We need a small magnetic steering compass for open powerboats up to about 5 metres. Owners buy it off the shelf and fit it themselves, on a flat deck, a dash that rises toward the bow, a bulkhead or the underside of a hardtop, and it has to sit level in all those places. Plan on 30,000 a year. It should leave the factory for under 9 dollars, because it has to sell for about 35.

The helmsman sits about 1 m behind it with his eyes 40 cm above it. He needs marks no more than 5 degrees apart that he can tell apart from there, with the power off, and a reading that settles in chop and stays free with the boat heeled or pitched 20 degrees. Small boats have engines and speakers close by, so the owner must be able to take out 20 degrees of error on any course with an ordinary flat screwdriver (0.6 x 3.5 mm tip), and the setting must stay put. We sell in northern waters; reckon with a horizontal earth's field of 20 microtesla. At night it needs a light that doesn't glare, from the 12 V supply, under 20 mA even at 14.4 V with the engine charging. Somebody will swap the leads, and that mustn't kill it.

Dash space is tight: 85 mm wide, 110 mm fore and aft and 75 mm high, wiring included. It has to go on two 4 mm screws side by side, 32 mm apart, because many of these boats already have those holes. People will grab it or bump it, so it has to take 40 N by hand, lifting its rim anywhere or pushing on its side, without breaking or slipping. It lives outside in salt and sun, from -15 to 70 °C, and it must not leak or show a bubble.

# The design

## What the boat asks of the compass

The heading must work without power, so a card with magnets turns freely on a point in a damping liquid, and the boat turns round it. Four demands set the sizes:

- **Heel:** 20 degrees, plus whatever the mount leaves unlevelled.
- **Knock:** 40 N at the rim, far from any mount that fits forward of the body.
- **Temperature:** 85 K of expansion in a sealed liquid.
- **Deviation:** 20 degrees in a 20 µT field needs 20 × tan 20° = 7.3 µT of correction.

## Layouts weighed

| Question | Taken | Rejected | Why it loses |
|---|---|---|---|
| Where to read | Sloping skirt, near side | Flat card from above | From 1 m back and 0.4 m up, a flat card is foreshortened to 0.37 of its depth |
| Mount | One ear forward of the body | Yoke with two arms | 73 + 2 × (4.5 arm + 0.8 washer + 3.1 head) = 90 mm, over the 85 allowed; it also needs a second hinge |
| Expansion | Rubber diaphragm | Air bubble | 3.4 ml of air is a bubble some 35 mm across in the dome, and it slides over the scale on heeling |
| Holding the angle | Radial teeth | Plain friction faces | 3.2 N·m at 5.8 mm radius and friction 0.2 needs 2.7 kN of clamping on nylon |

## A scale that faces the helmsman

The card is 40 mm across. Its skirt faces 37 degrees above the horizon and the helmsman looks down at 22, so he sees it nearly square on. There are 36 lines with 36 dots between them, one mark every 5 degrees. At the marks' radius of 18.5 mm that is 1.6 mm, or 5.5 arcminutes at 1 m, before the filled dome magnifies it. Every third line is bolder and carries an N or a figure, 3 to 33 in tens of degrees; without them he could count marks but not tell his course. They are 4.4 mm high, 15 arcminutes at 1 m, and built of short strokes cut like the lines. He reads the near side, so the N stands on the card's south. A fin on the bezel is the lubber line.

The dome is 55 mm outside with a 2 mm wall. The card tilts 32 degrees before its rim runs out of room. A 44 mm card would touch the dome at about 18 degrees, so 40 mm it is.

## Keeping the card on its point

A hardened steel point with a 0.15 mm ball turns in a sapphire cup. The 30 degree point in the 100 degree cup allows 35 degrees of tilt. The crown of the card is a sphere about the point with a small flat on top, and a pin in the dome leaves it 0.55 to 0.65 mm of lift. The cup is 1.1 mm deep, so the card cannot jump out.

Two alnico magnets hang below the point and help keep the card level. A brass tongue on the south side balances the northern dip.

## 42 ml that grows and shrinks

Mineral spirit grows by about 0.00095 per kelvin. Filled at 20 °C, the capsule gains 42 × 0.00095 × 50 = 2.0 ml at 70 °C and loses 1.4 ml at -15 °C. The diaphragm works on about π × 13² = 531 mm², so its middle moves 3.8 mm down and 2.6 mm up. It has 5.2 mm to the upper rod below and about 3 mm to the baffle above. The fold round it hangs only 2.4 mm above that rod, but sinks about half as far as the middle, 1.9 mm.

The dome's 2 mm O-ring lies in a 1.5 mm groove, a 25% squeeze. Hard stops set it, not the screws' torque.

## Cancelling the boat's own magnetism

Two brass rods cross under the card, one fore and aft, one athwartships. Each carries two small ferrite magnets, 15 mm either side of the centre. With the slots level the four cancel. A quarter turn stands one magnet up and the other down, which lays a field along the rod.

The lower rod is the weaker. Each magnet has 0.16 T × 7.07 mm³ / µ0 = 0.0009 A·m². At the card magnets' height, 23.8 mm up, the pair gives 2 × 10⁻⁷ × 3 × 0.0009 × 0.0238 × 0.015 / 0.0281⁵ = 11 µT. The card's long magnets feel less than that; the estimate is 24 degrees for this rod and 31 for the upper one.

The rods lie only 2.5 mm apart in height, so both are necked to 1.8 mm where they cross, leaving 0.7 mm. A bronze spring presses each rod's groove against its saddle with about 2.2 N, and friction keeps the setting.

## One hinge from deck to roof

The hinge stands 34 mm above the mounting face. Turned over, the roof is then 68 mm above the body's datum and the cap's top at 64.5 mm clears it. The swing is from -4 degrees, where the housing meets the deck, to 182, in 10 degree steps. The foot reaches only 19.5 mm aft of the hinge, which keeps the compass low on a sloping dash. The boat's screws are driven with the body swung out of the way.

An upward knock gives 40 N × 79.5 mm = 3.2 N·m at the hinge, or 15 N on each of 36 teeth. The weakest place is the throat where the housing's lug passes the bezel: 9 × 8 mm less a 4.5 × 4 mm pocket, 78 mm from the load, about 31 MPa in plain bending. A sideways knock twists it, and the notch adds more. The harder loaded of the two screws between capsule and housing sees about 47 N.

## Light under the cap

A green LED shines down onto the near side of the card, and the cap hides it from the eye. With 1 kΩ in series it draws (12 - 0.7 - 2.1) / 1000 = 9.2 mA. A diode blocks reversed leads. A 1 W bulb would draw 83 mA.

## Pieces and how they are made

Nine dollars rules out a cast or machined metal body. At 30,000 a year moulds pay, and the small metal pieces are headed or stamped rather than cut from bar wherever they can be.

| Piece | Material | Process | What it asks of the shape |
|---|---|---|---|
| Housing, bezel, bracket | PA6-GF30 | Injection moulding | Drafted walls; slides for the housing's lug and rod holes and the bracket's ear |
| Bowl, retainer | PBT-GF30 | Injection moulding | Takes up little water, so grooves keep their size; no parting line across a seal |
| Dome | Acrylic | Injection moulding, polished tool | Even wall, gate on the hidden flange |
| Light cap | ASA | Injection moulding | Arm open toward the dome |
| Card | PA6 | Injection moulding, heat-staked | Thin even wall, sloping marks |
| Diaphragm | Nitrile | Compression moulding | Flash off the sealing faces |
| Magnet carrier | Brass | Progressive die, crimped | Clips leave the die open |
| Jewel post | Brass | Cold heading | Collar rolled over the jewel |
| Rods | Brass | Cold heading, then grooves and cross holes | Stock groove widths |
| Pivot | 420 stainless | Turned, hardened, ground | Simple cone |
| Rod springs | Phosphor bronze | Coiled | Non-magnetic |
| Lamp board | FR4 | Etched, machine placed | Leads through holes |

**Bought:** sapphire cup, card and corrector magnets, two O-rings, brass M3 fill plug, thirteen 2.2 × 8 screws, M4 hinge screw, washer and lock nut, potting and cable tie. The steel fasteners are 316.

## Order of assembly

1. Crimp the magnets, press the pivot into the card and stake the carrier on.
2. Press the jewelled post into the bowl; screw the retainer over the diaphragm.
3. Add card, O-ring, dome and bezel, and drive six screws.
4. Fill under vacuum, port up, and close the plug.
5. Pot the lamp in its upturned cap, test it and screw it on.
6. Lay the lower rod in the housing, then the upper, each with its spring. Lower the capsule over them and drive two screws.
7. Fit the bracket.

## Check against the brief

| Target | Verdict |
|---|---|
| 85 × 110 × 75 mm | Met on a dash from flat to 38 degrees and under a roof. Flat: 73 wide, 90.5 long (about 97 with the leads' loop), 64.5 high. A sloping dash takes more height, at 30 degrees 30.5 + 34 × cos 30° + 19.5 × sin 30° = 70 mm and, on the worst slope with the body half a step out of level, 34.7 + √(34² + 19.5²) = 74 mm. A foot reaching 48.5 mm aft of the hinge, under the body's middle, would make that 84 mm at 30 degrees, and about 130 mm of length under a roof instead of 101. Missed fore and aft on steeper faces: from the far rim to the hinge is 81 mm, so a bulkhead takes 81 + 34 = 115 mm. The hinge would have to stand nearer to the face there and still clear a roof; how is to be worked out |
| Two 4 mm screws, 32 mm apart | Met: 4.3 mm slots at 32 mm |
| Level from deck to roof | Met to within 5 degrees, half a step |
| Marks every 5 degrees, read at 1 m | Spacing met; legibility to be tested |
| Free at 20 degrees of heel or pitch | Met: 32 less 5 for the mount leaves 27 |
| Works without power | Met |
| Settles in chop | To be tested |
| Corrects 20 degrees and holds | Estimated 24 on the weaker rod, with about 1.9 degrees left on the worst heading after correcting 20; to be tested. The screwdriver fits: a 0.6 × 3.5 mm tip goes through a 4 mm hole into a 0.7 mm slot |
| Under 20 mA at 14.4 V | Met: 11.6 mA |
| Reversed leads | Met: the diode blocks |
| No glare | To be tested |
| 40 N on the rim | Missed in the heat: an estimated 100 MPa locally in the throat, against about 110 for moist nylon at room temperature, a thin margin, and well under 100 at 70 °C. The lug must be thicker at the throat, toward starboard because the bezel and the ear hem it in fore and aft, by how much to be worked out for 70 °C and then tested; beyond 1.8 mm the leads' notch beside it has to move as well, and it costs some nylon and moulding time. That the hinge won't slip isn't shown yet: the teeth's 25 degree flanks push lug and ear apart with up to 3.2 N·m / 5.8 mm × tan 25° = 260 N, and the clamping that the screw keeps in hot nylon has to be worked out, then tested |
| -15 to 70 °C | Diaphragm travel met; leaks and bubbles to be tested |
| Salt and sun | To be tested |
| 9 dollars | Not costed; served by mouldings, headed brass and a single hinge |

**Trade-offs I accept:**

- A surface that falls toward the bow cannot be levelled; the card's own freedom takes up the slope.
- With the rods neutral, 20 degrees of heel shifts the reading by an estimated 3.4 degrees.
- Near the equator the card leans about 6 degrees.
- The diaphragm has little travel to spare: below about -20 °C it lies against the baffle.

I haven't yet drawn the thicker lug, or a mount that saves the 5 mm on a bulkhead, into the model below, and I won't release the compass until that lug has taken its 40 N hot.

design.py (build123d, millimetres) builds the pieces and their assembly, and ends with product, the parts list, where each made piece names the folder of its shop programs. Its other words: bodies: what moves as one, the first standing still; joins: how the copies of a body hold; joints: a tree, each at 0 in the pose drawn; after: joints that move first; holds_by: the pair that keeps a setting, or hand, or load; stops: copies that meet at the end of a range; springs: their two ends; cables: drawn only; order: each copy with the way it comes from, and how far; show: about six seconds of the product at work; stands: false if it is held, hung or bolted down; mounted: what a wall, door or bench holds; set: formed after fitting; comes_out: pulls right out; in_place: wound, tied or threaded where it sits; yearly: how many are made in a year; spec: the ratings, loads, sizes and flows of such a product; turn: leaves its place by turning. Part 1 of 2:

FILE: design.py
"""Bracket-mount boat compass. The bow lies toward +y, starboard toward +x; the helmsman looks from -y."""
from math import cos, radians, sin, sqrt, tan

from build123d import *


WALL, DRAFT, CHAMFER = 2, 1, 0.2
SEAM_Z = 25

# Housing: a flat bottom and one arc up to the seam
BOTTOM_R, BELLY_R, BELLY_Z = 14, 22.3, 26.5
LIP_R, LIP_W, LIP_H, PLAY = 35.1, 0.8, 1.2, 0.25  # lip that centres the bezel; play between mouldings
WELL_R, WELL_ANGLE, WELL_Z, WELL_D = 24, 22.5, 16, 5  # two screw wells
DRAIN_Y, DRAIN_D = 9, 2  # drains spray and vents the diaphragm
LEAD_D, TIE_R, TIE_Z, TIE_W = 1.5, 31.9, 24.6, 1.8  # 24 AWG leads and their cable tie
EXIT_ANGLE, EXIT_W, EXIT_H = 71, 3.4, 1.7  # notch where they leave, beside the lug

# Bracket; the hinge stands so high that the compass hangs level under a roof
FOOT_W, FOOT_T, FOOT_FRONT, FOOT_BACK = 44, 3, 25, 54  # short aft of the hinge, to stay low on a sloping dash
SLOT_PITCH, SLOT_Y, SLOT_L, SLOT_W = 32, 32, 7, 4.3  # for the boat's 4 mm screws, driven with the body swung over
CABLE_X, CABLE_Y, CABLE_D = 16, 47, 4.5  # the leads go down through the foot
HINGE_Y, HINGE_Z, HINGE_D, EYE_R, WASHER_T = 44.5, 34, 4.3, 7, 0.8  # M4
TEETH, TOOTH_IN, TOOTH_OUT, TOOTH_H, TOOTH_FLANK, TOOTH_GAP = 36, 4.8, 6.8, 0.55, 25, 0.6  # radial teeth lock lug to ear
EAR_T, STOP_L, STOP_T, STOP_Z = 4.5, 6, 3, 26.75  # the ear; two flanges stiffen it and stop the lug
LUG_W, LUG_WEB, LUG_ROOT, LUG_KNEE, NUT_AF = 8, 4, (21, 6.5), (47.5, 18), 6.92  # the housing's lug; an ISO 10511 M4 nut is pressed into it
LUG_BLEND = 2  # radius at the lug's root, throat and neck

# Bezel and lubber fin
BEZEL_R, BEZEL_ROUND, BEZEL_Z, BORE_R = 26.5, 10, 24.5, 28
FIN_W, FIN_TOP, FIN_FOOT_R, FIN_FOOT_Z = 1.4, 37.8, 33.4, 31.5
BEZEL_SCREW_R, BEZEL_ANGLES = 31.2, (0, 55, 125, 180, 240, 300)  # uneven, so that the bowl fits one way only
SCREW_D, SCREW_L, PILOT_D, CLEAR_D, BOSS_D = 2.2, 8, 1.8, 2.6, 4.4  # all thread-forming screws

# Dome and light cap
DOME_R, DOME_Z = 27.5, 30
FLANGE_R, KEEPER_GAP = 28.8, 0.55
STUD_D, STUD_TOP, SOCKET_D, WINDOW_D, WINDOW_Z = 3, 62.5, 5.1, 4, 57
CAP_R, CAP_ROUND, CAP_FLAT_D, CAP_TOP, CAP_WALL = 17, 20.5, 10.5, 64.5, 1.6
BLISTER_R, BLISTER_AT, BLISTER_Z, BLISTER_ANGLE = 2.5, 10.3, 58.5, 25
ARM_W, ARM_T, ARM_END, ARM_SCREW_Y = 7, 3.2, 34.5, 33.2  # covers the leads and is screwed to the bezel
BOARD_D, BOARD_T, BOARD_Z, PEG_X, PEG_D, POTTING_Z = 19.5, 0.8, 58.8, 5.5, 1.5, 57.7
PAD_X, PAD_Y, LED_R = 2.1, 6.5, 8.2  # the leads' solder holes; the LED, on the helmsman's side

# Card
HEADING = 112.5
CARD_R, CARD_RIM_Z, CARD_TOP_R, CARD_TOP_Z, CARD_WALL = 20, 36.2, 9.5, 50, 0.8
MARK_STEP, MARK_Z, MARK_DEPTH, TICK_L, TICK_W, BOLD_W, DOT_D = 10, 38.2, 0.35, 2.5, 0.8, 1, 0.9
FIGURE_UP, FIGURE_TURN, STROKE_STEP, STROKE_L = 4.2, 12, 1.8, 1.25  # figures above the bolder lines, of short strokes that don't touch
STROKES = (0, 1, 90), (0, 0, 90), (0, -1, 90), (-0.5, 0.5, 0), (0.5, 0.5, 0), (-0.5, -0.5, 0), (0.5, -0.5, 0)  # right, up and lean
DIGITS = "023456", "46", "01245", "01246", "1346", "01236", "012356", "046", "0123456", "012346"  # the strokes of 0 to 9
POINT_Z, CROWN_R, HUB_Z, LEG_Y, VENT_R, VENT_D, DIMPLE_D, DIMPLE_H = 39, 13.1, 44, 6.8, 8.1, 1.5, 1.5, 0.3
PIVOT_D, PIVOT_L, POINT_ANGLE, TIP_R, PIVOT_FIT = 1.5, 11, 30, 0.15, 0.02  # knurled where it enters the hub
STAKES, STAKE_HEAD_D, STAKE_HEAD_H = ((LEG_Y, 1.3), (-LEG_Y, 1.7)), 2.5, 0.5  # place and diameter; unequal, so that north is north
MAGNET_D, MAGNET_L, MAGNET_X = 3, 22, 6.6  # centred close under the point, their poles some 30 degrees off north and south
CARRIER_Z, CARRIER_T, CARRIER_L, CARRIER_HOLE = 36.3, 0.5, 20, 9.2
CLIP_Y, CLIP_W, CURL, TAB_W, TAB_L, TAB_GAP = 5.5, 6, 250, 2.9, 2, 0.05  # clips round the magnets, tabs at their ends
TONGUE_W, TONGUE_END = 5.8, 14.2  # brass on the south side balances the northern dip
JEWEL_D, JEWEL_H, CUP, CUP_R, CUP_ANGLE = 4, 2, 1.1, 0.25, 100
HEAD_D, HEAD_H, STEM_D, SHANK_D, SHANK_L, POST_FIT = 5.4, 3, 3.2, 2.6, 3.8, 0.02  # jewel post, its shank knurled
SEAT_R, COLLAR_R, COLLAR_H, ROLLED_R, ROLLED_H = 2.05, 2.4, 0.5, 1.75, 0.3  # its collar, before and after it is rolled over the jewel

# Capsule floor
FLOOR_Z, BAFFLE_Z, BAFFLE_T, RIM_Z, POST_Z = 22.5, 26.1, 1.2, 29.7, 30
BAFFLE_R, BAFFLE_HOLES, BAFFLE_HOLE_D = 10, 6, 2.5  # flat so far out, then falling away under the card's rim
ORING_BORE, ORING_CORD, ORING_DEPTH = 52, 2, 1.5
ROLL_R, ROLL_ROUND, WEB, BEAD_R, BEAD_W, BEAD_H, BEAD_DEPTH = 13, 2, 0.8, 17.1, 1.4, 2, 1.6  # diaphragm
ROLL_Z, DISC_Z, DISC_T = -3, -2.2, 2.4  # its deep fold rolls and its thick middle moves as a piston
RING_IN, RING_OUT, RING_T, RING_SCREW_R, RING_SCREWS, RING_ANGLE = 15.2, 20, 3, 21.2, 4, 45  # its retainer
PORT_R, PORT_ANGLE, PLUG_D, PLUG_L, PLUG_HEAD, SEAL_CORD, SEAL_DEPTH = 22.3, 112.5, 3, 8, 6.9, 1, 0.8  # fill port

# Compensators
ROD_D, ROD_END, ROD_Z, ACCESS_D = 3.2, 29.2, 13.5, 4
KERF_W, KERF_DEPTH = 0.7, 1.2  # for a 0.6 x 3.5 screwdriver
ROD_L, NECK_D, CROSS_D, CROSS_L, GROOVE_W, ROD_DROP = 54, 2.2, 1.8, 4, 1.85, 2.5
SADDLE_R, SADDLE_T, SADDLE_W, SADDLE_GAP, CHEEK_T, CHEEK_L = 21.6, 1.6, 6.8, 2.4, 1.2, 9
# With the slots level the corrector magnets lie flat, every north pole pointing clockwise from above, and cancel.
# A quarter turn stands one north up and one north down, and lays a field along the rod: 24 degrees' worth or more.
PIN_D, PIN_L, PIN_AT, PIN_HOLE = 1.5, 4, 15, 1.6
SPRING_D, SPRING_WIRE, SPRING_L, SPRING_FREE = 3.3, 0.4, 4.6, 6.2

RODS = [(-90, ROD_Z), (0, ROD_Z - ROD_DROP)]  # where each slot faces, and its height
SADDLES = [Rot(0, 0, angle + side) * Pos(SADDLE_R + SADDLE_T / 2, 0, z) for angle, z in RODS for side in (0, 180)]
PORT = PORT_R * cos(radians(PORT_ANGLE)), PORT_R * sin(radians(PORT_ANGLE))
BEZEL_SCREWS = [Rot(0, 0, angle) * Pos(BEZEL_SCREW_R, 0) for angle in BEZEL_ANGLES]
EXIT = Rot(0, 0, EXIT_ANGLE - 90)
HINGE = HINGE_Y, HINGE_Z
CHANNEL = 2 * LEAD_D + 0.6, LEAD_D + 0.2  # for the leads, under the cap's arm
THROAT = BEZEL_R + BEZEL_ROUND, SEAM_Z + LUG_BLEND  # centre of the round in which the lug leaves the rim
FLANGE_Z = SEAM_Z + WALL
EAR_X = -TOOTH_GAP - EAR_T / 2
CAP_Z = DOME_Z + sqrt(DOME_R**2 - CAP_R**2)
UP = (Align.CENTER, Align.CENTER, Align.MIN)
DOWN = (Align.CENTER, Align.CENTER, Align.MAX)


def turned(*points):
    """A round piece from its half section, (radius, height) from one end of the axis to the other."""
    with BuildPart() as piece:
        with BuildSketch(Plane.XZ):
            with BuildLine():
                Polyline(*points, close=True)
            make_face()
        revolve()
    return piece.part


def teeth(start):
    """A ring of radial teeth on z = 0, as wide as their gaps half way to the face that they lock."""
    inner, outer = (r * tan(radians(90 / TEETH)) + TOOTH_GAP / 2 * tan(radians(TOOTH_FLANK)) for r in (TOOTH_IN, TOOTH_OUT))
    with BuildPart() as crown:
        with BuildSketch(), PolarLocations(0, TEETH, start):
            Polygon((TOOTH_IN, -inner), (TOOTH_OUT, -outer), (TOOTH_OUT, outer), (TOOTH_IN, inner), align=None)
        extrude(amount=TOOTH_H, taper=TOOTH_FLANK)
    return crown.part


def lug():
    """Rises behind the bezel to the hinge. Its square corner lands on a flange of the ear, just past upside down."""
    front, top, ledge = HINGE_Y - EYE_R, HINGE_Z + EYE_R, SEAM_Z + 1
    with BuildPart() as post:
        with BuildSketch(Plane.YZ) as outline:
            Polygon(LUG_ROOT, LUG_KNEE, (LUG_KNEE[0], HINGE_Z), (HINGE_Y, top), (front, top), (front, ledge), (LUG_ROOT[0], ledge), align=None)
            fillet(outline.vertices().sort_by_distance(LUG_KNEE)[0], 6)
            fillet(outline.vertices().sort_by_distance((front, top))[0], 0.5)
            with Locations(HINGE):
                Circle(EYE_R)
            fillet(outline.vertices().sort_by_distance((LUG_KNEE[0], HINGE_Z - EYE_R))[0], LUG_BLEND)
        extrude(amount=LUG_W, taper=0.6 * DRAFT)
        with BuildSketch(Plane.YZ.offset(LUG_W)) as pocket:
            add(offset(outline.sketch_local, -WALL, mode=Mode.PRIVATE))
            with Locations((BOTTOM_R, BELLY_Z)):
                Circle(BELLY_R + LUG_BLEND - 0.5, mode=Mode.SUBTRACT)
            with Locations(THROAT):
                Circle(LUG_BLEND + WALL + 0.5, mode=Mode.SUBTRACT)
            with Locations((HINGE_Y, HINGE_Z - EYE_R + 1)):
                Rectangle(3 * EYE_R, 2 * EYE_R, align=(Align.CENTER, Align.MIN), mode=Mode.SUBTRACT)
            fillet(pocket.vertices().sort_by(Axis.Y)[0], 1)
        extrude(amount=LUG_WEB - LUG_W, taper=DRAFT, mode=Mode.SUBTRACT)
        with BuildSketch(Plane.YZ.offset(LUG_WEB)), Locations(HINGE):
            RegularPolygon(NUT_AF / 2, 6, major_radius=False)
        extrude(amount=LUG_W, mode=Mode.SUBTRACT)
        with Locations(Pos(0, *HINGE) * Rot(0, -90, 0)):
            Hole(HINGE_D / 2)
            add(teeth(180 / TEETH))
    return post.part


def throat():
    """Clears the lug from the bezel's seat."""
    with BuildPart() as cut:
        with BuildSketch(Plane.YZ), Locations((THROAT[0] + LUG_BLEND, SEAM_Z)):
            RectangleRounded(THROAT[0], 2 * LUG_BLEND + 0.5, LUG_BLEND, align=(Align.MAX, Align.MIN))
        extrude(amount=LUG_W, taper=-0.6 * DRAFT)
    return cut.part


def belly(inset):
    """The housing's bowl, so far inside its outer face."""
    r = BELLY_R - inset
    rim, bottom = (BOTTOM_R + sqrt(r**2 - (BELLY_Z - SEAM_Z) ** 2), SEAM_Z), (BOTTOM_R, BELLY_Z - r)
    with BuildPart() as bowl:
        with BuildSketch(Plane.XZ):
            with BuildLine():
                RadiusArc(rim, bottom, r)
                Polyline(bottom, (0, bottom[1]), (0, SEAM_Z), rim)
            make_face()
        revolve()
    return bowl.part


def housing_room():
    with BuildPart() as room:
        add(belly(WALL))
        with BuildSketch(Plane.XY.offset(WELL_Z)):
            with PolarLocations(WELL_R, 2, WELL_ANGLE):
                Circle(WELL_D / 2 + 1.5)
        extrude(amount=-WELL_Z, taper=-DRAFT, mode=Mode.SUBTRACT)
        for saddle in SADDLES:
            with BuildSketch(Plane(saddle).offset(SADDLE_GAP / 2)):
                Rectangle(SADDLE_T - 0.05, SADDLE_W)
                if saddle in SADDLES[::2]:  # two cheeks carry the screwdriver's thrust into the wall
                    with Locations((CHEEK_L / 2, 0)), GridLocations(0, SADDLE_W - CHEEK_T, 1, 2):
                        Rectangle(CHEEK_L, CHEEK_T)
            extrude(amount=-12, taper=-DRAFT / 2, mode=Mode.SUBTRACT)
            with Locations(saddle):
                Cylinder(SADDLE_GAP / 2, 2 * SADDLE_T, rotation=(0, 90, 0))
                Box(2 * SADDLE_T, SADDLE_GAP, SADDLE_GAP, align=UP)
                with Locations((0, 0, SADDLE_GAP / 2)):  # lead-in
                    Box(2 * SADDLE_T, SADDLE_GAP, SADDLE_GAP, rotation=(45, 0, 0))
        with Locations(SADDLES[2] * Pos(SADDLE_T, 0)):  # lets the lower rod's head down to its hole
            Box(ROD_END - SADDLE_R - 1.5 * SADDLE_T + PLAY, ROD_D + 2 * PLAY, ROD_D, align=(Align.MIN, Align.CENTER, Align.MIN))
    return room.part


def access_holes(length=10):
    """The screwdriver holes, from the rods' ends outward."""
    return [Solid.make_cylinder(ACCESS_D / 2, length, Plane((0, 0, z), z_dir=Vector(1, 0).rotate(Axis.Z, angle)).offset(SADDLE_R + 1.5 * SADDLE_T)) for angle, z in RODS]


def lead_exit():
    with BuildPart() as notch:
        with BuildSketch(Plane.XZ.offset(-LIP_R)), Locations((0, SEAM_Z)):
            RectangleRounded(EXIT_W, 2 * EXIT_H, LEAD_D / 2)
            Rectangle(EXIT_W, 2 * LIP_H, align=(Align.CENTER, Align.MIN))
        extrude(amount=WALL, both=True)
    return EXIT * notch.part


def make_housing():
    head, root = lug().split(Plane.XY.offset(SEAM_Z), Keep.BOTH)
    with BuildPart() as housing:
        add(belly(0))
        add(root)
        fillet(housing.edges(Select.NEW), LUG_BLEND)
        add(head - throat())
        add(housing_room(), mode=Mode.SUBTRACT)
        with BuildSketch(Plane.XY.offset(SEAM_Z)):
            Circle(LIP_R)
            Circle(LIP_R - LIP_W, mode=Mode.SUBTRACT)
        extrude(amount=LIP_H)
        with BuildSketch(Plane.XY.offset(WELL_Z - WALL)):
            with PolarLocations(WELL_R, 2, WELL_ANGLE):
                Circle(WELL_D / 2)
        extrude(amount=-WELL_Z, taper=-DRAFT, mode=Mode.SUBTRACT)
        with Locations((0, 0, WELL_Z)), PolarLocations(WELL_R, 2, WELL_ANGLE):
            Hole(CLEAR_D / 2, WALL)
        with Locations((0, DRAIN_Y, BELLY_Z - BELLY_R + WALL)):
            Hole(DRAIN_D / 2, WALL)
        add([lead_exit(), *access_holes()], mode=Mode.SUBTRACT)
    return housing.part


def make_bracket():
    with BuildPart() as bracket:
        with BuildSketch():
            with Locations((0, (FOOT_FRONT + FOOT_BACK) / 2)):
                RectangleRounded(FOOT_W, FOOT_BACK - FOOT_FRONT, 1.5)
        extrude(amount=FOOT_T, taper=2 * DRAFT)
        fillet(bracket.edges().group_by(Axis.Z)[-1], 0.5)
        with BuildSketch():
            with Locations((0, SLOT_Y)), GridLocations(SLOT_PITCH, 0, 2, 1):
                SlotOverall(SLOT_L, SLOT_W, rotation=90)
            with Locations((CABLE_X, CABLE_Y)):
                Circle(CABLE_D / 2)
        extrude(amount=FOOT_T, mode=Mode.SUBTRACT)
        with BuildSketch(Plane.YZ.offset(EAR_X)), Locations(HINGE):  # the ear is alike from both sides, so the foot can be turned end for end
            Circle(EYE_R)
            Rectangle(2 * EYE_R, HINGE_Z - 1, align=(Align.CENTER, Align.MAX))
        extrude(amount=EAR_T / 2, both=True, taper=0.6 * DRAFT)
        for side in (-1, 1):
            with BuildSketch(Plane.YZ.offset(EAR_X)), Locations((HINGE_Y + side * (EYE_R - STOP_T / 2), STOP_Z)):
                Rectangle(STOP_T, STOP_Z - 1, align=(Align.CENTER, Align.MAX))
            extrude(amount=side * (EAR_T / 2 + STOP_L), taper=0.6 * DRAFT)
        fillet(bracket.faces().filter_by(Axis.Z).filter_by_position(Axis.Z, FOOT_T, FOOT_T)[0].inner_wires().sort_by(SortBy.LENGTH)[-1].edges(), 1)
        with Locations(Pos(EAR_X, *HINGE) * Rot(0, 90, 0)):
            Hole(HINGE_D / 2)
        with Locations(*[Pos(EAR_X + side * EAR_T / 2, *HINGE) * Rot(0, side * 90, 0) for side in (-1, 1)]):
            add(teeth(0))
    return bracket.part


def bezel_arc(inset, r):
    """The point at radius r on the bezel's round, so far inside its outer face."""
    return r, BEZEL_Z + sqrt((BEZEL_ROUND - inset) ** 2 - (r - BEZEL_R) ** 2)


def bezel_rim(inset):
    return BEZEL_R + sqrt((BEZEL_ROUND - inset) ** 2 - (SEAM_Z - BEZEL_Z) ** 2), SEAM_Z


def bezel_room():
    with BuildPart() as room:
        with BuildSketch(Plane.XZ):
            with BuildLine():
                RadiusArc(top := bezel_arc(WALL, BORE_R + 1.6), bezel_rim(WALL), BEZEL_ROUND - WALL)
                Polyline(bezel_rim(WALL), (0, SEAM_Z), (0, FLANGE_Z), (BORE_R + 1.4, FLANGE_Z), top)
            make_face()
        revolve()
        with BuildSketch(Plane.XY.offset(SEAM_Z)):  # screw bosses, tied to the wall
            with Locations(*BEZEL_SCREWS), Locations((2, 0)):
                SlotCenterToCenter(4, BOSS_D)
        extrude(amount=9, taper=-DRAFT / 2, mode=Mode.SUBTRACT)
        with Locations((0, 0, SEAM_Z)):
            with Locations(*BEZEL_SCREWS):
                Cylinder(PILOT_D / 2, SCREW_L - (SEAM_Z - FLOOR_Z) + 0.6, align=UP)
        with BuildSketch(Plane.XY.offset(SEAM_Z)):  # rebate for the housing's lip
            Circle(LIP_R + PLAY)
            Circle(LIP_R - LIP_W - PLAY, mode=Mode.SUBTRACT)
        extrude(amount=LIP_H + PLAY)
        with Locations(EXIT * Pos(0, LIP_R, SEAM_Z)):  # key; it enters the lip's notch above the leads
            Box(EXIT_W - PLAY, 2 * LIP_W + 3 * PLAY, 3, align=UP, mode=Mode.SUBTRACT)
    return room.part


def lead_way():
    """Takes the leads from the cap's arm down into the bezel."""
    with BuildPart() as notch:
        with BuildSketch(Plane.XY.offset(FLANGE_Z)):
            with Locations((0, FLANGE_R)):
                Rectangle(CHANNEL[0], 2 * CHANNEL[1])
        extrude(amount=10, taper=-DRAFT)
    return notch.part


def make_bezel():
    with BuildPart() as bezel:
        with BuildSketch(Plane.XZ) as section:
            with BuildLine():
                RadiusArc(top := bezel_arc(0, BORE_R), bezel_rim(0), BEZEL_ROUND)
                Polyline(bezel_rim(0), (BORE_R - 0.2, SEAM_Z), top)
            make_face()
            fillet(section.vertices().sort_by(Axis.Y)[-1], 0.3)
        revolve()
        for z, near, far, wide in ((FIN_FOOT_Z, BORE_R, FIN_FOOT_R, FIN_W + 0.5), (FIN_TOP, BORE_R + 0.2, BORE_R + 1, FIN_W)):
            with BuildSketch(Plane.XY.offset(z)):  # lubber fin
                with Locations((0, -(near + far) / 2)):
                    RectangleRounded(wide, far - near, 0.2)
        loft()
        with Locations((0, ARM_SCREW_Y, ARM_END)):  # boss for the cap's screw
            Cone(BOSS_D / 2 + 0.3, BOSS_D / 2 + 0.15, SCREW_L, align=DOWN)
            Hole(PILOT_D / 2, SCREW_L)
        add([bezel_room(), lead_way()], mode=Mode.SUBTRACT)
    return bezel.part

def make_dome():
    inner = DOME_R - WALL
    with BuildPart() as dome:
        with BuildSketch(Plane.XZ) as section:
            with BuildLine():
                outside = CenterArc((0, DOME_Z), DOME_R, 2, 88)
                inside = CenterArc((0, DOME_Z), inner, 2, 88)
                Line(outside @ 1, inside @ 1)
                Polyline(outside @ 0, (DOME_R + 0.05, FLANGE_Z), (FLANGE_R, FLANGE_Z), (FLANGE_R, SEAM_Z), (inner + 0.15, SEAM_Z), inside @ 0)
            make_face()
            fillet(section.vertices().sort_by_distance((DOME_R, FLANGE_Z))[0], PLAY)
        revolve()
        with Locations((0, 0, STUD_TOP)):  # centres the cap
            Cone(STUD_D / 2 + 0.01, STUD_D / 2 - 0.05, STUD_TOP - DOME_Z - inner - 1, align=DOWN)
        with Locations((0, -LED_R, WINDOW_Z)):  # a level window under the LED, so that its light gets out to the scale
            Cone(WINDOW_D / 2 + 0.1, WINDOW_D / 2, WALL, align=DOWN)
        with Locations((0, 0, POINT_Z + CROWN_R + KEEPER_GAP)):  # keeper pin
            Cone(0.9, 1.2, 5, align=UP)
    return dome.part


def cap_body(inset):
    """The cap's rounded cone, so far inside its outer face."""
    top, base = (CAP_FLAT_D / 2 - inset / 4, CAP_TOP - max(inset, 0.15)), (CAP_R - inset, CAP_Z - inset / 4)
    with BuildPart() as body:
        with BuildSketch(Plane.XZ):
            with BuildLine():
                RadiusArc(top, base, CAP_ROUND - inset)
                Polyline(base, (0, base[1]), (0, top[1]), top)
            make_face()
        revolve()
    return body.part


def arm(width, height, reach):
    """A strip that lies on the back of the dome, from its equator up by reach degrees."""
    with BuildPart() as strip:
        with BuildSketch(Plane.XY.offset(DOME_Z)):
            with Locations((0, DOME_R - 1)):
                Trapezoid(width + 0.3, height + 1, 82, align=(Align.CENTER, Align.MIN))
        revolve(axis=Axis((0, 0, DOME_Z), (1, 0, 0)), revolution_arc=reach)
    return strip.part

def cap_room():
    with BuildPart() as room:
        add([cap_body(CAP_WALL), arm(*CHANNEL, 68)])
        with Locations((0, 0, DOME_Z)):
            Sphere(DOME_R)
        with Locations((0, 0, BOARD_Z + BOARD_T)):  # shoulder for the board
            Cone(SOCKET_D / 2 + 0.5, SOCKET_D / 2 + 0.6, 5, align=UP, mode=Mode.SUBTRACT)
        with Locations((0, 0, DOME_Z + DOME_R + 0.05)):  # socket for the dome's stud; it stands clear of the potting
            Cylinder(SOCKET_D / 2, 3, align=UP, mode=Mode.SUBTRACT)
            Cone(STUD_D / 2 + 0.06, STUD_D / 2, CAP_TOP - CAP_WALL - DOME_Z - DOME_R - 0.05, align=UP)
        with Locations((PEG_X, 0, BOARD_Z)):  # keys the board
            Cone(PEG_D / 2, PEG_D / 2 + 0.06, 5, align=UP, mode=Mode.SUBTRACT)
    return room.part


def make_cap():
    with BuildPart() as cap:
        add([cap_body(0), arm(ARM_W, ARM_T, 63)])
        with Locations((0, 0, CAP_TOP)):
            Cylinder(CAP_FLAT_D / 2 - 0.05, 1, align=DOWN)
        with Locations((0, 0, BLISTER_Z)), PolarLocations(BLISTER_AT, 1, BLISTER_ANGLE):
            Sphere(BLISTER_R, rotation=(0, 0, 180))
        with BuildSketch(Plane.XY.offset(ARM_END)), Locations((0, ARM_SCREW_Y)):  # the arm's foot
            with Locations((0, -3)):
                SlotCenterToCenter(6, BOSS_D + 1, rotation=90)
            Circle(CLEAR_D / 2, mode=Mode.SUBTRACT)
        extrude(amount=WALL, taper=DRAFT)
        add(cap_room(), mode=Mode.SUBTRACT)
        split(bisect_by=Plane.XY.offset(ARM_END))
    return cap.part


def make_board():
    with BuildPart() as board:
        with BuildSketch():
            Circle(BOARD_D / 2)
            Circle(SOCKET_D / 2 + 0.1, mode=Mode.SUBTRACT)
            with Locations((PEG_X, 0)):
                Circle(PEG_D / 2 + 0.1, mode=Mode.SUBTRACT)
        extrude(amount=BOARD_T)
    return board.part


def card_body(inset):
    """The card's flat top and its skirt, a straight cone that the lamp can shine down, so far inside their outer face."""
    return turned((0, CARD_RIM_Z), (CARD_R - 1.3 * inset, CARD_RIM_Z), (CARD_TOP_R - inset / 2, CARD_TOP_Z - inset), (0, CARD_TOP_Z - inset))


def card_room():
    with BuildPart() as room:
        add(card_body(CARD_WALL))
        with Locations((0, 0, HUB_Z)):
            Cone(1.6, 1.75, CARD_TOP_Z - HUB_Z, align=UP, mode=Mode.SUBTRACT)
            Cylinder((PIVOT_D - PIVOT_FIT) / 2, POINT_Z + PIVOT_L - HUB_Z, align=UP)
    return room.part


def engraving(length, width):
    """One mark of the scale; its flanks slope, so that it strips from the mould."""
    with BuildPart() as cut:
        with BuildSketch(Plane.XY.offset(0.05)):
            SlotOverall(length, width, rotation=90) if length > width else Circle(width / 2)
        extrude(amount=-MARK_DEPTH - 0.05, taper=40)
    return cut.part


def figures():
    """The strokes of the N and of the figures, in tens of degrees: their length, then the place of each. Heading north, the helmsman sees the card's south side."""
    north = [(180, x, 0, lean) for x, lean in ((-1.6, 0), (0, 22), (1.6, 0))]
    tens = [(180 - MARK_STEP * ten + FIGURE_TURN * (n - (len(str(ten)) - 1) / 2), STROKE_STEP * x, STROKE_STEP * y, lean)
            for ten in range(3, 36, 3) for n, digit in enumerate(str(ten)) for x, y, lean in [STROKES[int(s)] for s in DIGITS[int(digit)]]]
    return (2 * STROKE_STEP + TICK_W, north), (STROKE_L, tens)


def make_card(staked=True):
    with BuildPart() as card:
        add(card_body(0))
        skirt = card.faces().sort_by(SortBy.AREA)[-1]
        spot = skirt.find_intersection_points(Axis((0, 0, MARK_Z), (0, 1, 0)))[-1]
        mark = Plane(spot[0], x_dir=(1, 0, 0), z_dir=spot[1]).location
        with BuildSketch(Plane.XZ):  # crown, round about the point
            with Locations((0, POINT_Z)):
                Circle(CROWN_R)
            with Locations((0, CARD_TOP_Z)):
                Rectangle(CROWN_R, 2, align=Align.MIN, mode=Mode.INTERSECT)
        revolve()
        add(card_room(), mode=Mode.SUBTRACT)
        with Locations((0, 0, POINT_Z + CROWN_R)):  # sinks the gate's stub under the keeper
            Hole(DIMPLE_D / 2, DIMPLE_H)
        for y, d in STAKES:  # legs with heat-staked studs
            with Locations((0, y, CARRIER_Z + CARRIER_T)):
                Cone(1.2, 1.35, CARD_TOP_Z - CARRIER_Z - 2 * CARRIER_T, align=UP)
                Cylinder(d / 2, CARRIER_T + (0 if staked else STAKE_HEAD_H * (STAKE_HEAD_D / d) ** 2), align=DOWN)
            if staked:
                with Locations((0, y, CARRIER_Z)):
                    Cylinder(STAKE_HEAD_D / 2, STAKE_HEAD_H, align=DOWN)
        with Locations((0, 0, CARD_TOP_Z)), PolarLocations(VENT_R, 2):
            Hole(VENT_D / 2, CARD_WALL)
        for first, step, length, width in ((0, 3, TICK_L, BOLD_W), (1, 3, TICK_L, TICK_W), (2, 3, TICK_L, TICK_W), (0.5, 1, DOT_D, DOT_D)):
            with Locations(*[Rot(0, 0, (first + n) * MARK_STEP) * mark for n in range(0, 360 // MARK_STEP, step)]):
                add(engraving(length, width), mode=Mode.SUBTRACT)  # lines every 10 degrees, bolder every 30, and dots between
        for length, strokes in figures():
            with Locations(*[Rot(0, 0, turn) * mark * Rot(0, 0, 180) * Pos(x, FIGURE_UP + y, 0) * Rot(0, 0, lean) for turn, x, y, lean in strokes]):
                add(engraving(length, TICK_W), mode=Mode.SUBTRACT)
    return card.part


def bent_strip(start, r, angle, leg):
    """Side view of a finger of the carrier: flat out to start, bent down by angle round r, then straight on for leg."""
    with BuildSketch() as side:
        with BuildLine() as middle:
            arc = CenterArc((start, -r), r + CARRIER_T / 2, 90, -angle)
            Line((MAGNET_X - 1, CARRIER_T / 2), arc @ 0)
            if leg:
                Line(arc @ 1, arc @ 1 + leg * (arc % 1))
        trace(middle.line, CARRIER_T)
    return side.sketch


def make_carrier(curl=CURL):
    """The die leaves the clips open; they are crimped round the magnets."""
    with BuildPart() as carrier:
        clip = bent_strip(MAGNET_X, MAGNET_D / 2, curl, radians(CURL - curl) * (MAGNET_D + CARRIER_T) / 2)
        extrude(Plane.XZ.offset(CLIP_Y) * clip, CLIP_W / 2, both=True)
        tab = bent_strip(MAGNET_L / 2 + TAB_GAP - CARRIER_T, CARRIER_T, 90, TAB_L)
        extrude(Plane.YZ.offset(MAGNET_X - TAB_W / 2) * tab, TAB_W / 2, both=True)
        mirror(about=Plane.XZ)
        mirror(about=Plane.YZ)
        with BuildSketch():
            Rectangle(2 * MAGNET_X, CARRIER_L)
            Rectangle(TONGUE_W, TONGUE_END, align=(Align.CENTER, Align.MAX))
            Circle(CARRIER_HOLE / 2, mode=Mode.SUBTRACT)
            for y, d in STAKES:
                with Locations((0, y)):
                    Circle(d / 2 + 0.05, mode=Mode.SUBTRACT)
        extrude(amount=CARRIER_T)
    return carrier.part


def cone_z(ball, angle, r):
    """The height of radius r on a cone that ends in a ball, whose pole is the origin."""
    return ball + (r * cos(radians(angle / 2)) - ball) / sin(radians(angle / 2))


def ball_point(ball, angle, r, length):
    """A round bar that ends in such a cone."""
    with BuildPart() as point:
        with BuildSketch(Plane.XZ):
            with BuildLine():
                tip = CenterArc((0, ball), ball, -90, 90 - angle / 2)
                Polyline(tip @ 1, (r, cone_z(ball, angle, r)), (r, length), (0, length), tip @ 0)
            make_face()
        revolve()
    return point.part


def make_pivot():
    with BuildPart() as pivot:
        add(ball_point(TIP_R, POINT_ANGLE, PIVOT_D / 2, PIVOT_L))
        chamfer(pivot.edges().sort_by(Axis.Z)[-1], CHAMFER)
    return pivot.part


def post_section(rolled):
    top = POINT_Z + CUP - POST_Z
    collar = [(COLLAR_R, top + ROLLED_H), (ROLLED_R, top + ROLLED_H), (ROLLED_R, top), (SEAT_R, top)] if rolled else [(COLLAR_R, top + COLLAR_H), (SEAT_R, top + COLLAR_H)]
    return [(0, -SHANK_L), (SHANK_D / 2 - 0.2, -SHANK_L), (SHANK_D / 2, 0.4 - SHANK_L), (SHANK_D / 2, 0), (STEM_D / 2, 0), (STEM_D / 2, top - HEAD_H - 1),
            (HEAD_D / 2, top - HEAD_H), (HEAD_D / 2, top), (COLLAR_R, top), *collar, (SEAT_R, top - JEWEL_H), (0, top - JEWEL_H)]


def make_post(rolled=True):
    return turned(*post_section(rolled))


def make_bowl(port_d=PLUG_D):
    seal_in, seal_out, seal_z = ORING_BORE / 2 - 0.5, ORING_BORE / 2 + ORING_CORD + 0.1, SEAM_Z - ORING_DEPTH
    bead_in, bead_out, bead_z = BEAD_R - BEAD_W / 2 - 0.4, BEAD_R + BEAD_W / 2 + 0.5, FLOOR_Z + BEAD_DEPTH
    with BuildPart() as bowl:
        add(turned((0, BAFFLE_Z), (BAFFLE_R, BAFFLE_Z), (RING_IN - 0.1, BAFFLE_Z - BAFFLE_T), (RING_IN, FLOOR_Z + WEB), (bead_in, FLOOR_Z + WEB), (bead_in, bead_z), (bead_out, bead_z), (bead_out, FLOOR_Z),
                   (seal_in + 0.5, FLOOR_Z), (seal_in + 0.7, seal_z - 1.5), (seal_out + 0.5, seal_z - 1.5), (FLANGE_R, FLOOR_Z),  # rib under the O-ring's groove
                   (FLANGE_R + 0.6, FLOOR_Z), (FLANGE_R + 0.6, SEAM_Z), (seal_out, SEAM_Z), (seal_out, seal_z), (seal_in, seal_z), (seal_in - 0.15, RIM_Z),
                   (seal_in - 1.7, RIM_Z), (seal_in - 1.8, SEAM_Z), (bead_out + 0.6, SEAM_Z), (BAFFLE_R, BAFFLE_Z + BAFFLE_T), (SHANK_D + 0.1, BAFFLE_Z + BAFFLE_T), (SHANK_D, POST_Z), (0, POST_Z)))
        with BuildSketch(Plane.XY.offset(FLOOR_Z)):  # ears for the bezel's screws
            with Locations(*BEZEL_SCREWS), Locations((-0.6, 0)):
                RectangleRounded(5.6, 7, 2)
            Circle(seal_out, mode=Mode.SUBTRACT)  # they end at the wall of the O-ring's groove
        extrude(amount=SEAM_Z - FLOOR_Z)
        with BuildSketch(Plane.XY.offset(RIM_Z)):  # blind bosses for the retainer's screws, and the fill port's boss
            with PolarLocations(RING_SCREW_R + 0.7, RING_SCREWS, RING_ANGLE):
                RectangleRounded(BOSS_D + 1.4, BOSS_D, 1.5)
            with PolarLocations(PORT_R - 0.1, 1, PORT_ANGLE):
                RectangleRounded(2 * PLUG_D - 0.4, 2 * PLUG_D, 1.5)
        extrude(amount=SEAM_Z - RIM_Z, taper=-DRAFT)
        with BuildSketch(Plane.XY.offset(FLOOR_Z)):  # bosses for the housing's screws
            with PolarLocations(WELL_R, 2, WELL_ANGLE):
                Circle(BOSS_D / 2 + 0.15)
        extrude(amount=WELL_Z - FLOOR_Z, taper=DRAFT)
        for saddle in SADDLES:  # ribs that close the rods' saddles
            with BuildSketch(Plane(saddle).offset(SADDLE_GAP / 2 + PLAY)):
                Rectangle(SADDLE_T - 0.2, SADDLE_W - 2)
            extrude(amount=FLOOR_Z - saddle.position.Z - SADDLE_GAP / 2, taper=-DRAFT / 2)
        with Locations((0, 0, POST_Z)):
            Hole((SHANK_D - POST_FIT) / 2)
            with PolarLocations(ROLL_R, BAFFLE_HOLES):
                Hole(BAFFLE_HOLE_D / 2)
        with Locations((0, 0, WELL_Z)), PolarLocations(WELL_R, 2, WELL_ANGLE):
            Cylinder(PILOT_D / 2, SCREW_L - WALL + 0.6, align=UP, mode=Mode.SUBTRACT)
        with Locations((0, 0, FLOOR_Z)):
            with Locations(*BEZEL_SCREWS):
                Cylinder(CLEAR_D / 2, SEAM_Z - FLOOR_Z, align=UP, mode=Mode.SUBTRACT)
            with PolarLocations(RING_SCREW_R, RING_SCREWS, RING_ANGLE):
                Cylinder(PILOT_D / 2, SCREW_L - RING_T + 0.6, align=UP, mode=Mode.SUBTRACT)
        with Locations((*PORT, FLOOR_Z)):
            Cylinder(PLUG_D / 2 + SEAL_CORD + 0.2, SEAL_DEPTH, align=UP, mode=Mode.SUBTRACT)
            Cylinder(port_d / 2, RIM_Z - FLOOR_Z, align=UP, mode=Mode.SUBTRACT)
    return bowl.part


def make_diaphragm():
    with BuildPart() as diaphragm:
        with BuildSketch(Plane.XZ):
            with BuildLine():
                outside, inside = (CenterArc((ROLL_R, ROLL_Z), r, 180, 180) for r in (ROLL_ROUND, ROLL_ROUND - WEB))
                bead = CenterArc((BEAD_R, BEAD_H - BEAD_W / 2), BEAD_W / 2, 0, 180)
                Polyline(outside @ 0, (ROLL_R - ROLL_ROUND, DISC_Z), (0, DISC_Z), (0, DISC_Z + DISC_T), ((inside @ 0).X, DISC_Z + DISC_T), inside @ 0)
                Polyline(inside @ 1, ((inside @ 1).X, WEB), ((bead @ 1).X, WEB), bead @ 1)
                Polyline(bead @ 0, ((bead @ 0).X, 0), (ROLL_R + ROLL_ROUND, 0), outside @ 1)
            make_face()
        revolve()
        fillet([e for e in diaphragm.edges().filter_by(GeomType.CIRCLE).filter_by_position(Axis.Z, DISC_Z + DISC_T, WEB) if e.radius < ROLL_R + ROLL_ROUND], WEB)
    return diaphragm.part


def make_retainer():
    with BuildPart() as retainer:
        with BuildSketch():
            Circle(RING_OUT)
            with PolarLocations(RING_SCREW_R, RING_SCREWS, RING_ANGLE):
                Circle(BOSS_D / 2 + 0.7)
                Circle(CLEAR_D / 2, mode=Mode.SUBTRACT)
            with PolarLocations(PORT_R, 1, PORT_ANGLE):
                Circle(PLUG_HEAD / 2 + PLAY, mode=Mode.SUBTRACT)
            Circle(RING_IN, mode=Mode.SUBTRACT)
        extrude(amount=RING_T)
        fillet(retainer.faces().sort_by(Axis.Z)[-1].edges().sort_by(SortBy.LENGTH)[-1], 0.5)
    return retainer.part


SHOULDER = SPRING_L - SADDLE_R  # where the spring bears on a rod


def rod_section():
    r, neck, tail = ROD_D / 2, NECK_D / 2, ROD_END - ROD_L
    return [(0, tail), (neck - CHAMFER, tail), (neck, tail + CHAMFER), (neck, SHOULDER), (r, SHOULDER), (r, ROD_END), (0, ROD_END)]


def make_rod():
    """Along z, the slotted end up; the origin lies under the card's centre."""
    with BuildPart() as rod:
        add(turned(*rod_section()))
        for start, width, d in ((-CROSS_L / 2, CROSS_L, CROSS_D), (SADDLE_R, GROOVE_W, NECK_D)):  # neck where the rods cross; groove for the front saddle
            with BuildSketch(Plane.XY.offset(start)):
                Circle(ROD_D)
                Circle(d / 2, mode=Mode.SUBTRACT)
            extrude(amount=width, mode=Mode.SUBTRACT)
        with Locations((0, 0, ROD_END)):
            Box(ROD_D, KERF_W, KERF_DEPTH, align=DOWN, mode=Mode.SUBTRACT)
        with Locations((0, 0, -PIN_AT), (0, 0, PIN_AT)):  # parallel to the slot
            Cylinder(PIN_HOLE / 2, ROD_D, rotation=(0, 90, 0), mode=Mode.SUBTRACT)
    return rod.part


def make_spring():
    return ring(SPRING_D, SPRING_D - 2 * SPRING_WIRE, SPRING_L)


# Bought parts; all fasteners are non-magnetic
def ring(outer, bore, height):
    return turned((bore / 2, 0), (outer / 2, 0), (outer / 2, height), (bore / 2, height))


def screw(d, length, head_d, head_h):
    """Pan head with a cross recess."""
    with BuildPart() as part:
        add(turned((0, -length), (0.38 * d, -length), (d / 2, 0.12 * d - length), (d / 2, 0), (head_d / 2, 0), (head_d / 2, head_h), (0, head_h)))
        fillet(part.edges().sort_by(Axis.Z)[-1], head_h / 2)
        with Locations((0, 0, head_h)):
            for turn in (0, 90):
                Box(head_d / 2, d / 5, head_h / 2, rotation=(0, 0, turn), align=DOWN, mode=Mode.SUBTRACT)
    return part.part


def make_lock_nut():
    with BuildPart() as nut:
        with BuildSketch():
            RegularPolygon(3.5, 6, major_radius=False, rotation=90)
        extrude(amount=3.2)
        Cylinder(3.3, 5, align=UP)
        Hole(2)
    return nut.part


def make_tie():
    """Drawn tight round the leads and cut off; it bears on the wall beside the notch, and takes a pull on them."""
    with BuildPart() as tie:
        with BuildSketch():
            SlotOverall(2 * LEAD_D + 1.4, LEAD_D + 1.4)
            SlotOverall(2 * LEAD_D - 0.2, LEAD_D - 0.2, mode=Mode.SUBTRACT)
        extrude(amount=TIE_W / 2, both=True)
        with Locations((LEAD_D + 1.6, 0)):
            Box(3, 3, 3.3)
    return tie.part


def make_potting():
    """Poured into the upturned cap until it covers the board, and cured there. It stays clear of the dome and is free to swell."""
    with BuildPart() as potting:
        add(cap_room())
        split(bisect_by=Plane.XY.offset(POTTING_Z))
        Cylinder(SOCKET_D / 2, CAP_TOP, align=UP, mode=Mode.SUBTRACT)
        add(Pos(0, 0, BOARD_Z) * make_board(), mode=Mode.SUBTRACT)
    return potting.part


def make_magnet():
    with BuildPart() as magnet:
        Cylinder(MAGNET_D / 2, MAGNET_L)
        chamfer(magnet.edges().filter_by(GeomType.CIRCLE), 0.3)
    return magnet.part


def o_ring(bore, cord):
    return Torus((bore + cord) / 2, cord / 2)

if __name__ == "__main__":
    card = Rot(0, 0, HEADING)
    rods = [Pos(0, 0, z) * Rot(0, 0, angle) * Rot(0, 90, 90) for angle, z in RODS]
    washer = Pos(EAR_X - EAR_T / 2, *HINGE) * Rot(0, -90, 0)
    port = Pos(*PORT, FLOOR_Z)
    flip = Rot(180, 0, 0)
    screw_seats = [Pos(0, 0, z) * place * flip for z, places in (
        (FLOOR_Z, BEZEL_SCREWS), (FLOOR_Z - RING_T, PolarLocations(RING_SCREW_R, RING_SCREWS, RING_ANGLE)), (WELL_Z - WALL, PolarLocations(WELL_R, 2, WELL_ANGLE))) for place in places]
    screw_seats.append(Pos(0, ARM_SCREW_Y, ARM_END + WALL))
    rod, spring, tapping = make_rod(), make_spring(), screw(SCREW_D, SCREW_L, 4.2, 1.8)
    magnet, pin = make_magnet(), Cylinder(PIN_D / 2, PIN_L)  # their north poles lie toward +z
    jewel = Pos(0, 0, CUP) * Cylinder(JEWEL_D / 2, JEWEL_H, align=DOWN) - ball_point(CUP_R, CUP_ANGLE, JEWEL_D / 2, JEWEL_H)
    assembly = Compound(children=[
        Location() * make_bracket(),  # Bracket-1
        Location() * make_housing(),  # Housing-1
        Location() * make_bezel(),  # Bezel-1
        Location() * make_dome(),  # Dome-1
        Location() * make_cap(),  # Light cap-1
        Pos(0, 0, BOARD_Z + BOARD_T) * flip * make_board(),  # Lamp board-1
        Location() * make_potting(),  # Potting-1
        EXIT * Pos(0, TIE_R, TIE_Z) * Rot(90, 0, 0) * make_tie(),  # Cable tie-1
        Location() * make_bowl(),  # Bowl-1
        Pos(0, 0, FLOOR_Z) * make_diaphragm(),  # Diaphragm-1
        Pos(0, 0, FLOOR_Z - RING_T) * make_retainer(),  # Retainer-1
        Pos(0, 0, SEAM_Z - ORING_DEPTH / 2) * o_ring(ORING_BORE, ORING_CORD),  # Dome seal-1
        port * flip * screw(PLUG_D, PLUG_L, PLUG_HEAD, 1.7),  # Fill plug-1
        port * Pos(0, 0, SEAL_DEPTH / 2) * o_ring(PLUG_D, SEAL_CORD),  # Plug seal-1
        Pos(0, 0, POST_Z) * make_post(),  # Jewel post-1
        Pos(0, 0, POINT_Z) * jewel,  # Jewel-1
        card * make_card(),  # Card-1
        card * Pos(0, 0, POINT_Z) * make_pivot(),  # Pivot-1
        card * Pos(0, 0, CARRIER_Z) * make_carrier(),  # Magnet carrier-1
        *[card * Pos(x, 0, CARRIER_Z - MAGNET_D / 2) * Rot(-90, 0, 0) * magnet for x in (-MAGNET_X, MAGNET_X)],  # Card magnet
        *[place * rod for place in rods],  # Compensator rod
        *[place * Pos(0, 0, -SADDLE_R) * spring for place in rods],  # Rod spring
        *[place * Pos(0, 0, end * PIN_AT) * Rot(0, -end * 90, 0) * pin for place in rods for end in (-1, 1)],  # Corrector magnet
        *[seat * tapping for seat in screw_seats],  # Screw
        washer * ring(9, HINGE_D, WASHER_T),  # Washer-1
        washer * Pos(0, 0, WASHER_T) * screw(4, 16, 8, 3.1),  # Hinge screw-1
        Pos(LUG_WEB, *HINGE) * Rot(0, 90, 0) * make_lock_nut(),  # Lock nut-1
    ])


def copies(name, first, last):
    return [f"{name}-{n}" for n in range(first, last + 1)]


def put(names, way, travel=30):
    return {"put": names if isinstance(names, list) else [names], "from": way, "travel": travel}


def lead(side, colour):
    """From the board down the back of the dome, through the tie and the notch at the seam, and in a slack loop through the foot."""
    x, r, z = side * LEAD_D / 2, DOME_R + LEAD_D / 2, SEAM_Z - EXIT_H / 2
    over_dome = [["body", [x, r * cos(a), DOME_Z + r * sin(a)], [0, sin(a), -cos(a)]] for a in map(radians, (64, 45, 25, 10))]
    outward = [cos(radians(EXIT_ANGLE)), sin(radians(EXIT_ANGLE)), 0]
    leaving = [["body", list((EXIT * Pos(x, *at)).position), outward] for at in ((TIE_R, TIE_Z), (LIP_R - 0.5, z), (LIP_R + 3, z))]
    return {"d": LEAD_D, "finish": colour, "through": [
        ["body", [side * PAD_X, PAD_Y, BOARD_Z], [0, 1, -1]], *over_dome,
        ["body", [x, FLANGE_R + 0.9, FLANGE_Z + 0.5], BELOW], ["body", [4, FLANGE_R + 1.5, TIE_Z + x], [1, 0, 0]], *leaving,
        ["frame", [CABLE_X + x, FOOT_BACK + 6, z - 4], BELOW], ["frame", [CABLE_X + x, CABLE_Y, FOOT_T + 1], BELOW], ["frame", [CABLE_X + x, CABLE_Y, 1], BELOW]]}


ABOVE, BELOW, TO_PORT, TO_STARBOARD = [0, 0, 1], [0, 0, -1], [-1, 0, 0], [1, 0, 0]
STAINLESS = {"material": "stainless steel 316", "finish": "stainless steel"}
WAYS = [[round(cos(radians(angle))), round(sin(radians(angle))), 0] for angle, z in RODS]

SWING = [-4, 182]  # from deck to roof: until the housing meets the deck, or its lug the ear's flange
RELEASE = 0.7  # one turn of the hinge screw lets the teeth part
HEEL = [-32, 32]  # until the card's rim meets the dome
ROD_NAMES = ["aft rod", "starboard rod"]
CARD = ["Card-1", "Pivot-1", "Magnet carrier-1", *copies("Card magnet", 1, 2)]

# The capsule holds 42 ml of odourless mineral spirit, which damps and magnifies the card; it is no piece here
product = {
    "name": "Bracket-mount boat compass",
    "yearly": 30000,
    "pieces": {
        "Bracket": {"folder": "bracket", "material": "PA6-GF30", "finish": "black plastic"},
        "Housing": {"folder": "housing", "material": "PA6-GF30", "finish": "black plastic"},
        "Bezel": {"folder": "bezel", "material": "PA6-GF30", "finish": "black plastic"},
        "Dome": {"folder": "dome", "material": "acrylic", "finish": "clear"},
        "Light cap": {"folder": "light_cap", "material": "ASA", "finish": "black plastic"},
        "Lamp board": {"folder": "lamp_board", "material": "FR4", "finish": "green plastic"},
        "Bowl": {"folder": "bowl", "material": "PBT-GF30", "finish": "black plastic",
                 "threads": [{"male": False, "d": PLUG_D, "pitch": 0.5, "from": [*PORT, FLOOR_Z + SEAL_DEPTH], "to": [*PORT, RIM_Z]}]},
        "Diaphragm": {"folder": "diaphragm", "material": "rubber NBR", "finish": "black rubber"},
        "Retainer": {"folder": "retainer", "material": "PBT-GF30", "finish": "black plastic"},
        "Card": {"folder": "card", "material": "PA6", "finish": "black plastic", "set": True},  # its marks, like the bezel's fin, are painted white
        "Pivot": {"folder": "pivot", "material": "stainless steel 420", "finish": "stainless steel"},
        "Magnet carrier": {"folder": "magnet_carrier", "material": "brass C260", "finish": "blackened brass", "set": True},
        "Jewel post": {"folder": "jewel_post", "material": "brass C260", "finish": "blackened brass", "set": True},
        "Compensator rod": {"folder": "compensator_rod", "material": "brass C260", "finish": "brass"},
        "Rod spring": {"folder": "rod_spring", "material": "phosphor bronze", "finish": "bronze"},
        "Jewel": {"bought": "sapphire cup jewel 4 x 2", "material": "glass", "finish": "clear", "grams": 0.09},
        "Card magnet": {"bought": "alnico 5 rod magnet 3 x 22", "finish": "blackened steel", "grams": 1.13},
        "Corrector magnet": {"bought": "isotropic bonded ferrite rod magnet 1.5 x 4, 0.16 T", "finish": "dark grey plastic", "grams": 0.03},
        "Dome seal": {"bought": "ORING 52x2", "material": "rubber NBR"},
        "Plug seal": {"bought": "ORING 3x1", "material": "rubber NBR"},
        "Fill plug": {"bought": "flanged head screw M3x8", "material": "brass C260", "finish": "brass",
                      "threads": [{"male": True, "d": PLUG_D, "pitch": 0.5, "from": [0, 0, 0], "to": [0, 0, -PLUG_L]}]},
        "Potting": {"bought": "clear silicone potting compound", "material": "silicone", "finish": "clear"},
        "Cable tie": {"bought": "miniature cable tie 1.8 mm", "material": "PA6", "finish": "black plastic"},
        "Screw": {"bought": "TAPPING 2.2x8", **STAINLESS},
        "Hinge screw": {"bought": "ISO7045 M4x16", **STAINLESS},
        "Washer": {"bought": "ISO7089 M4", **STAINLESS},
        "Lock nut": {"bought": "ISO10511 M4", **STAINLESS},
    },
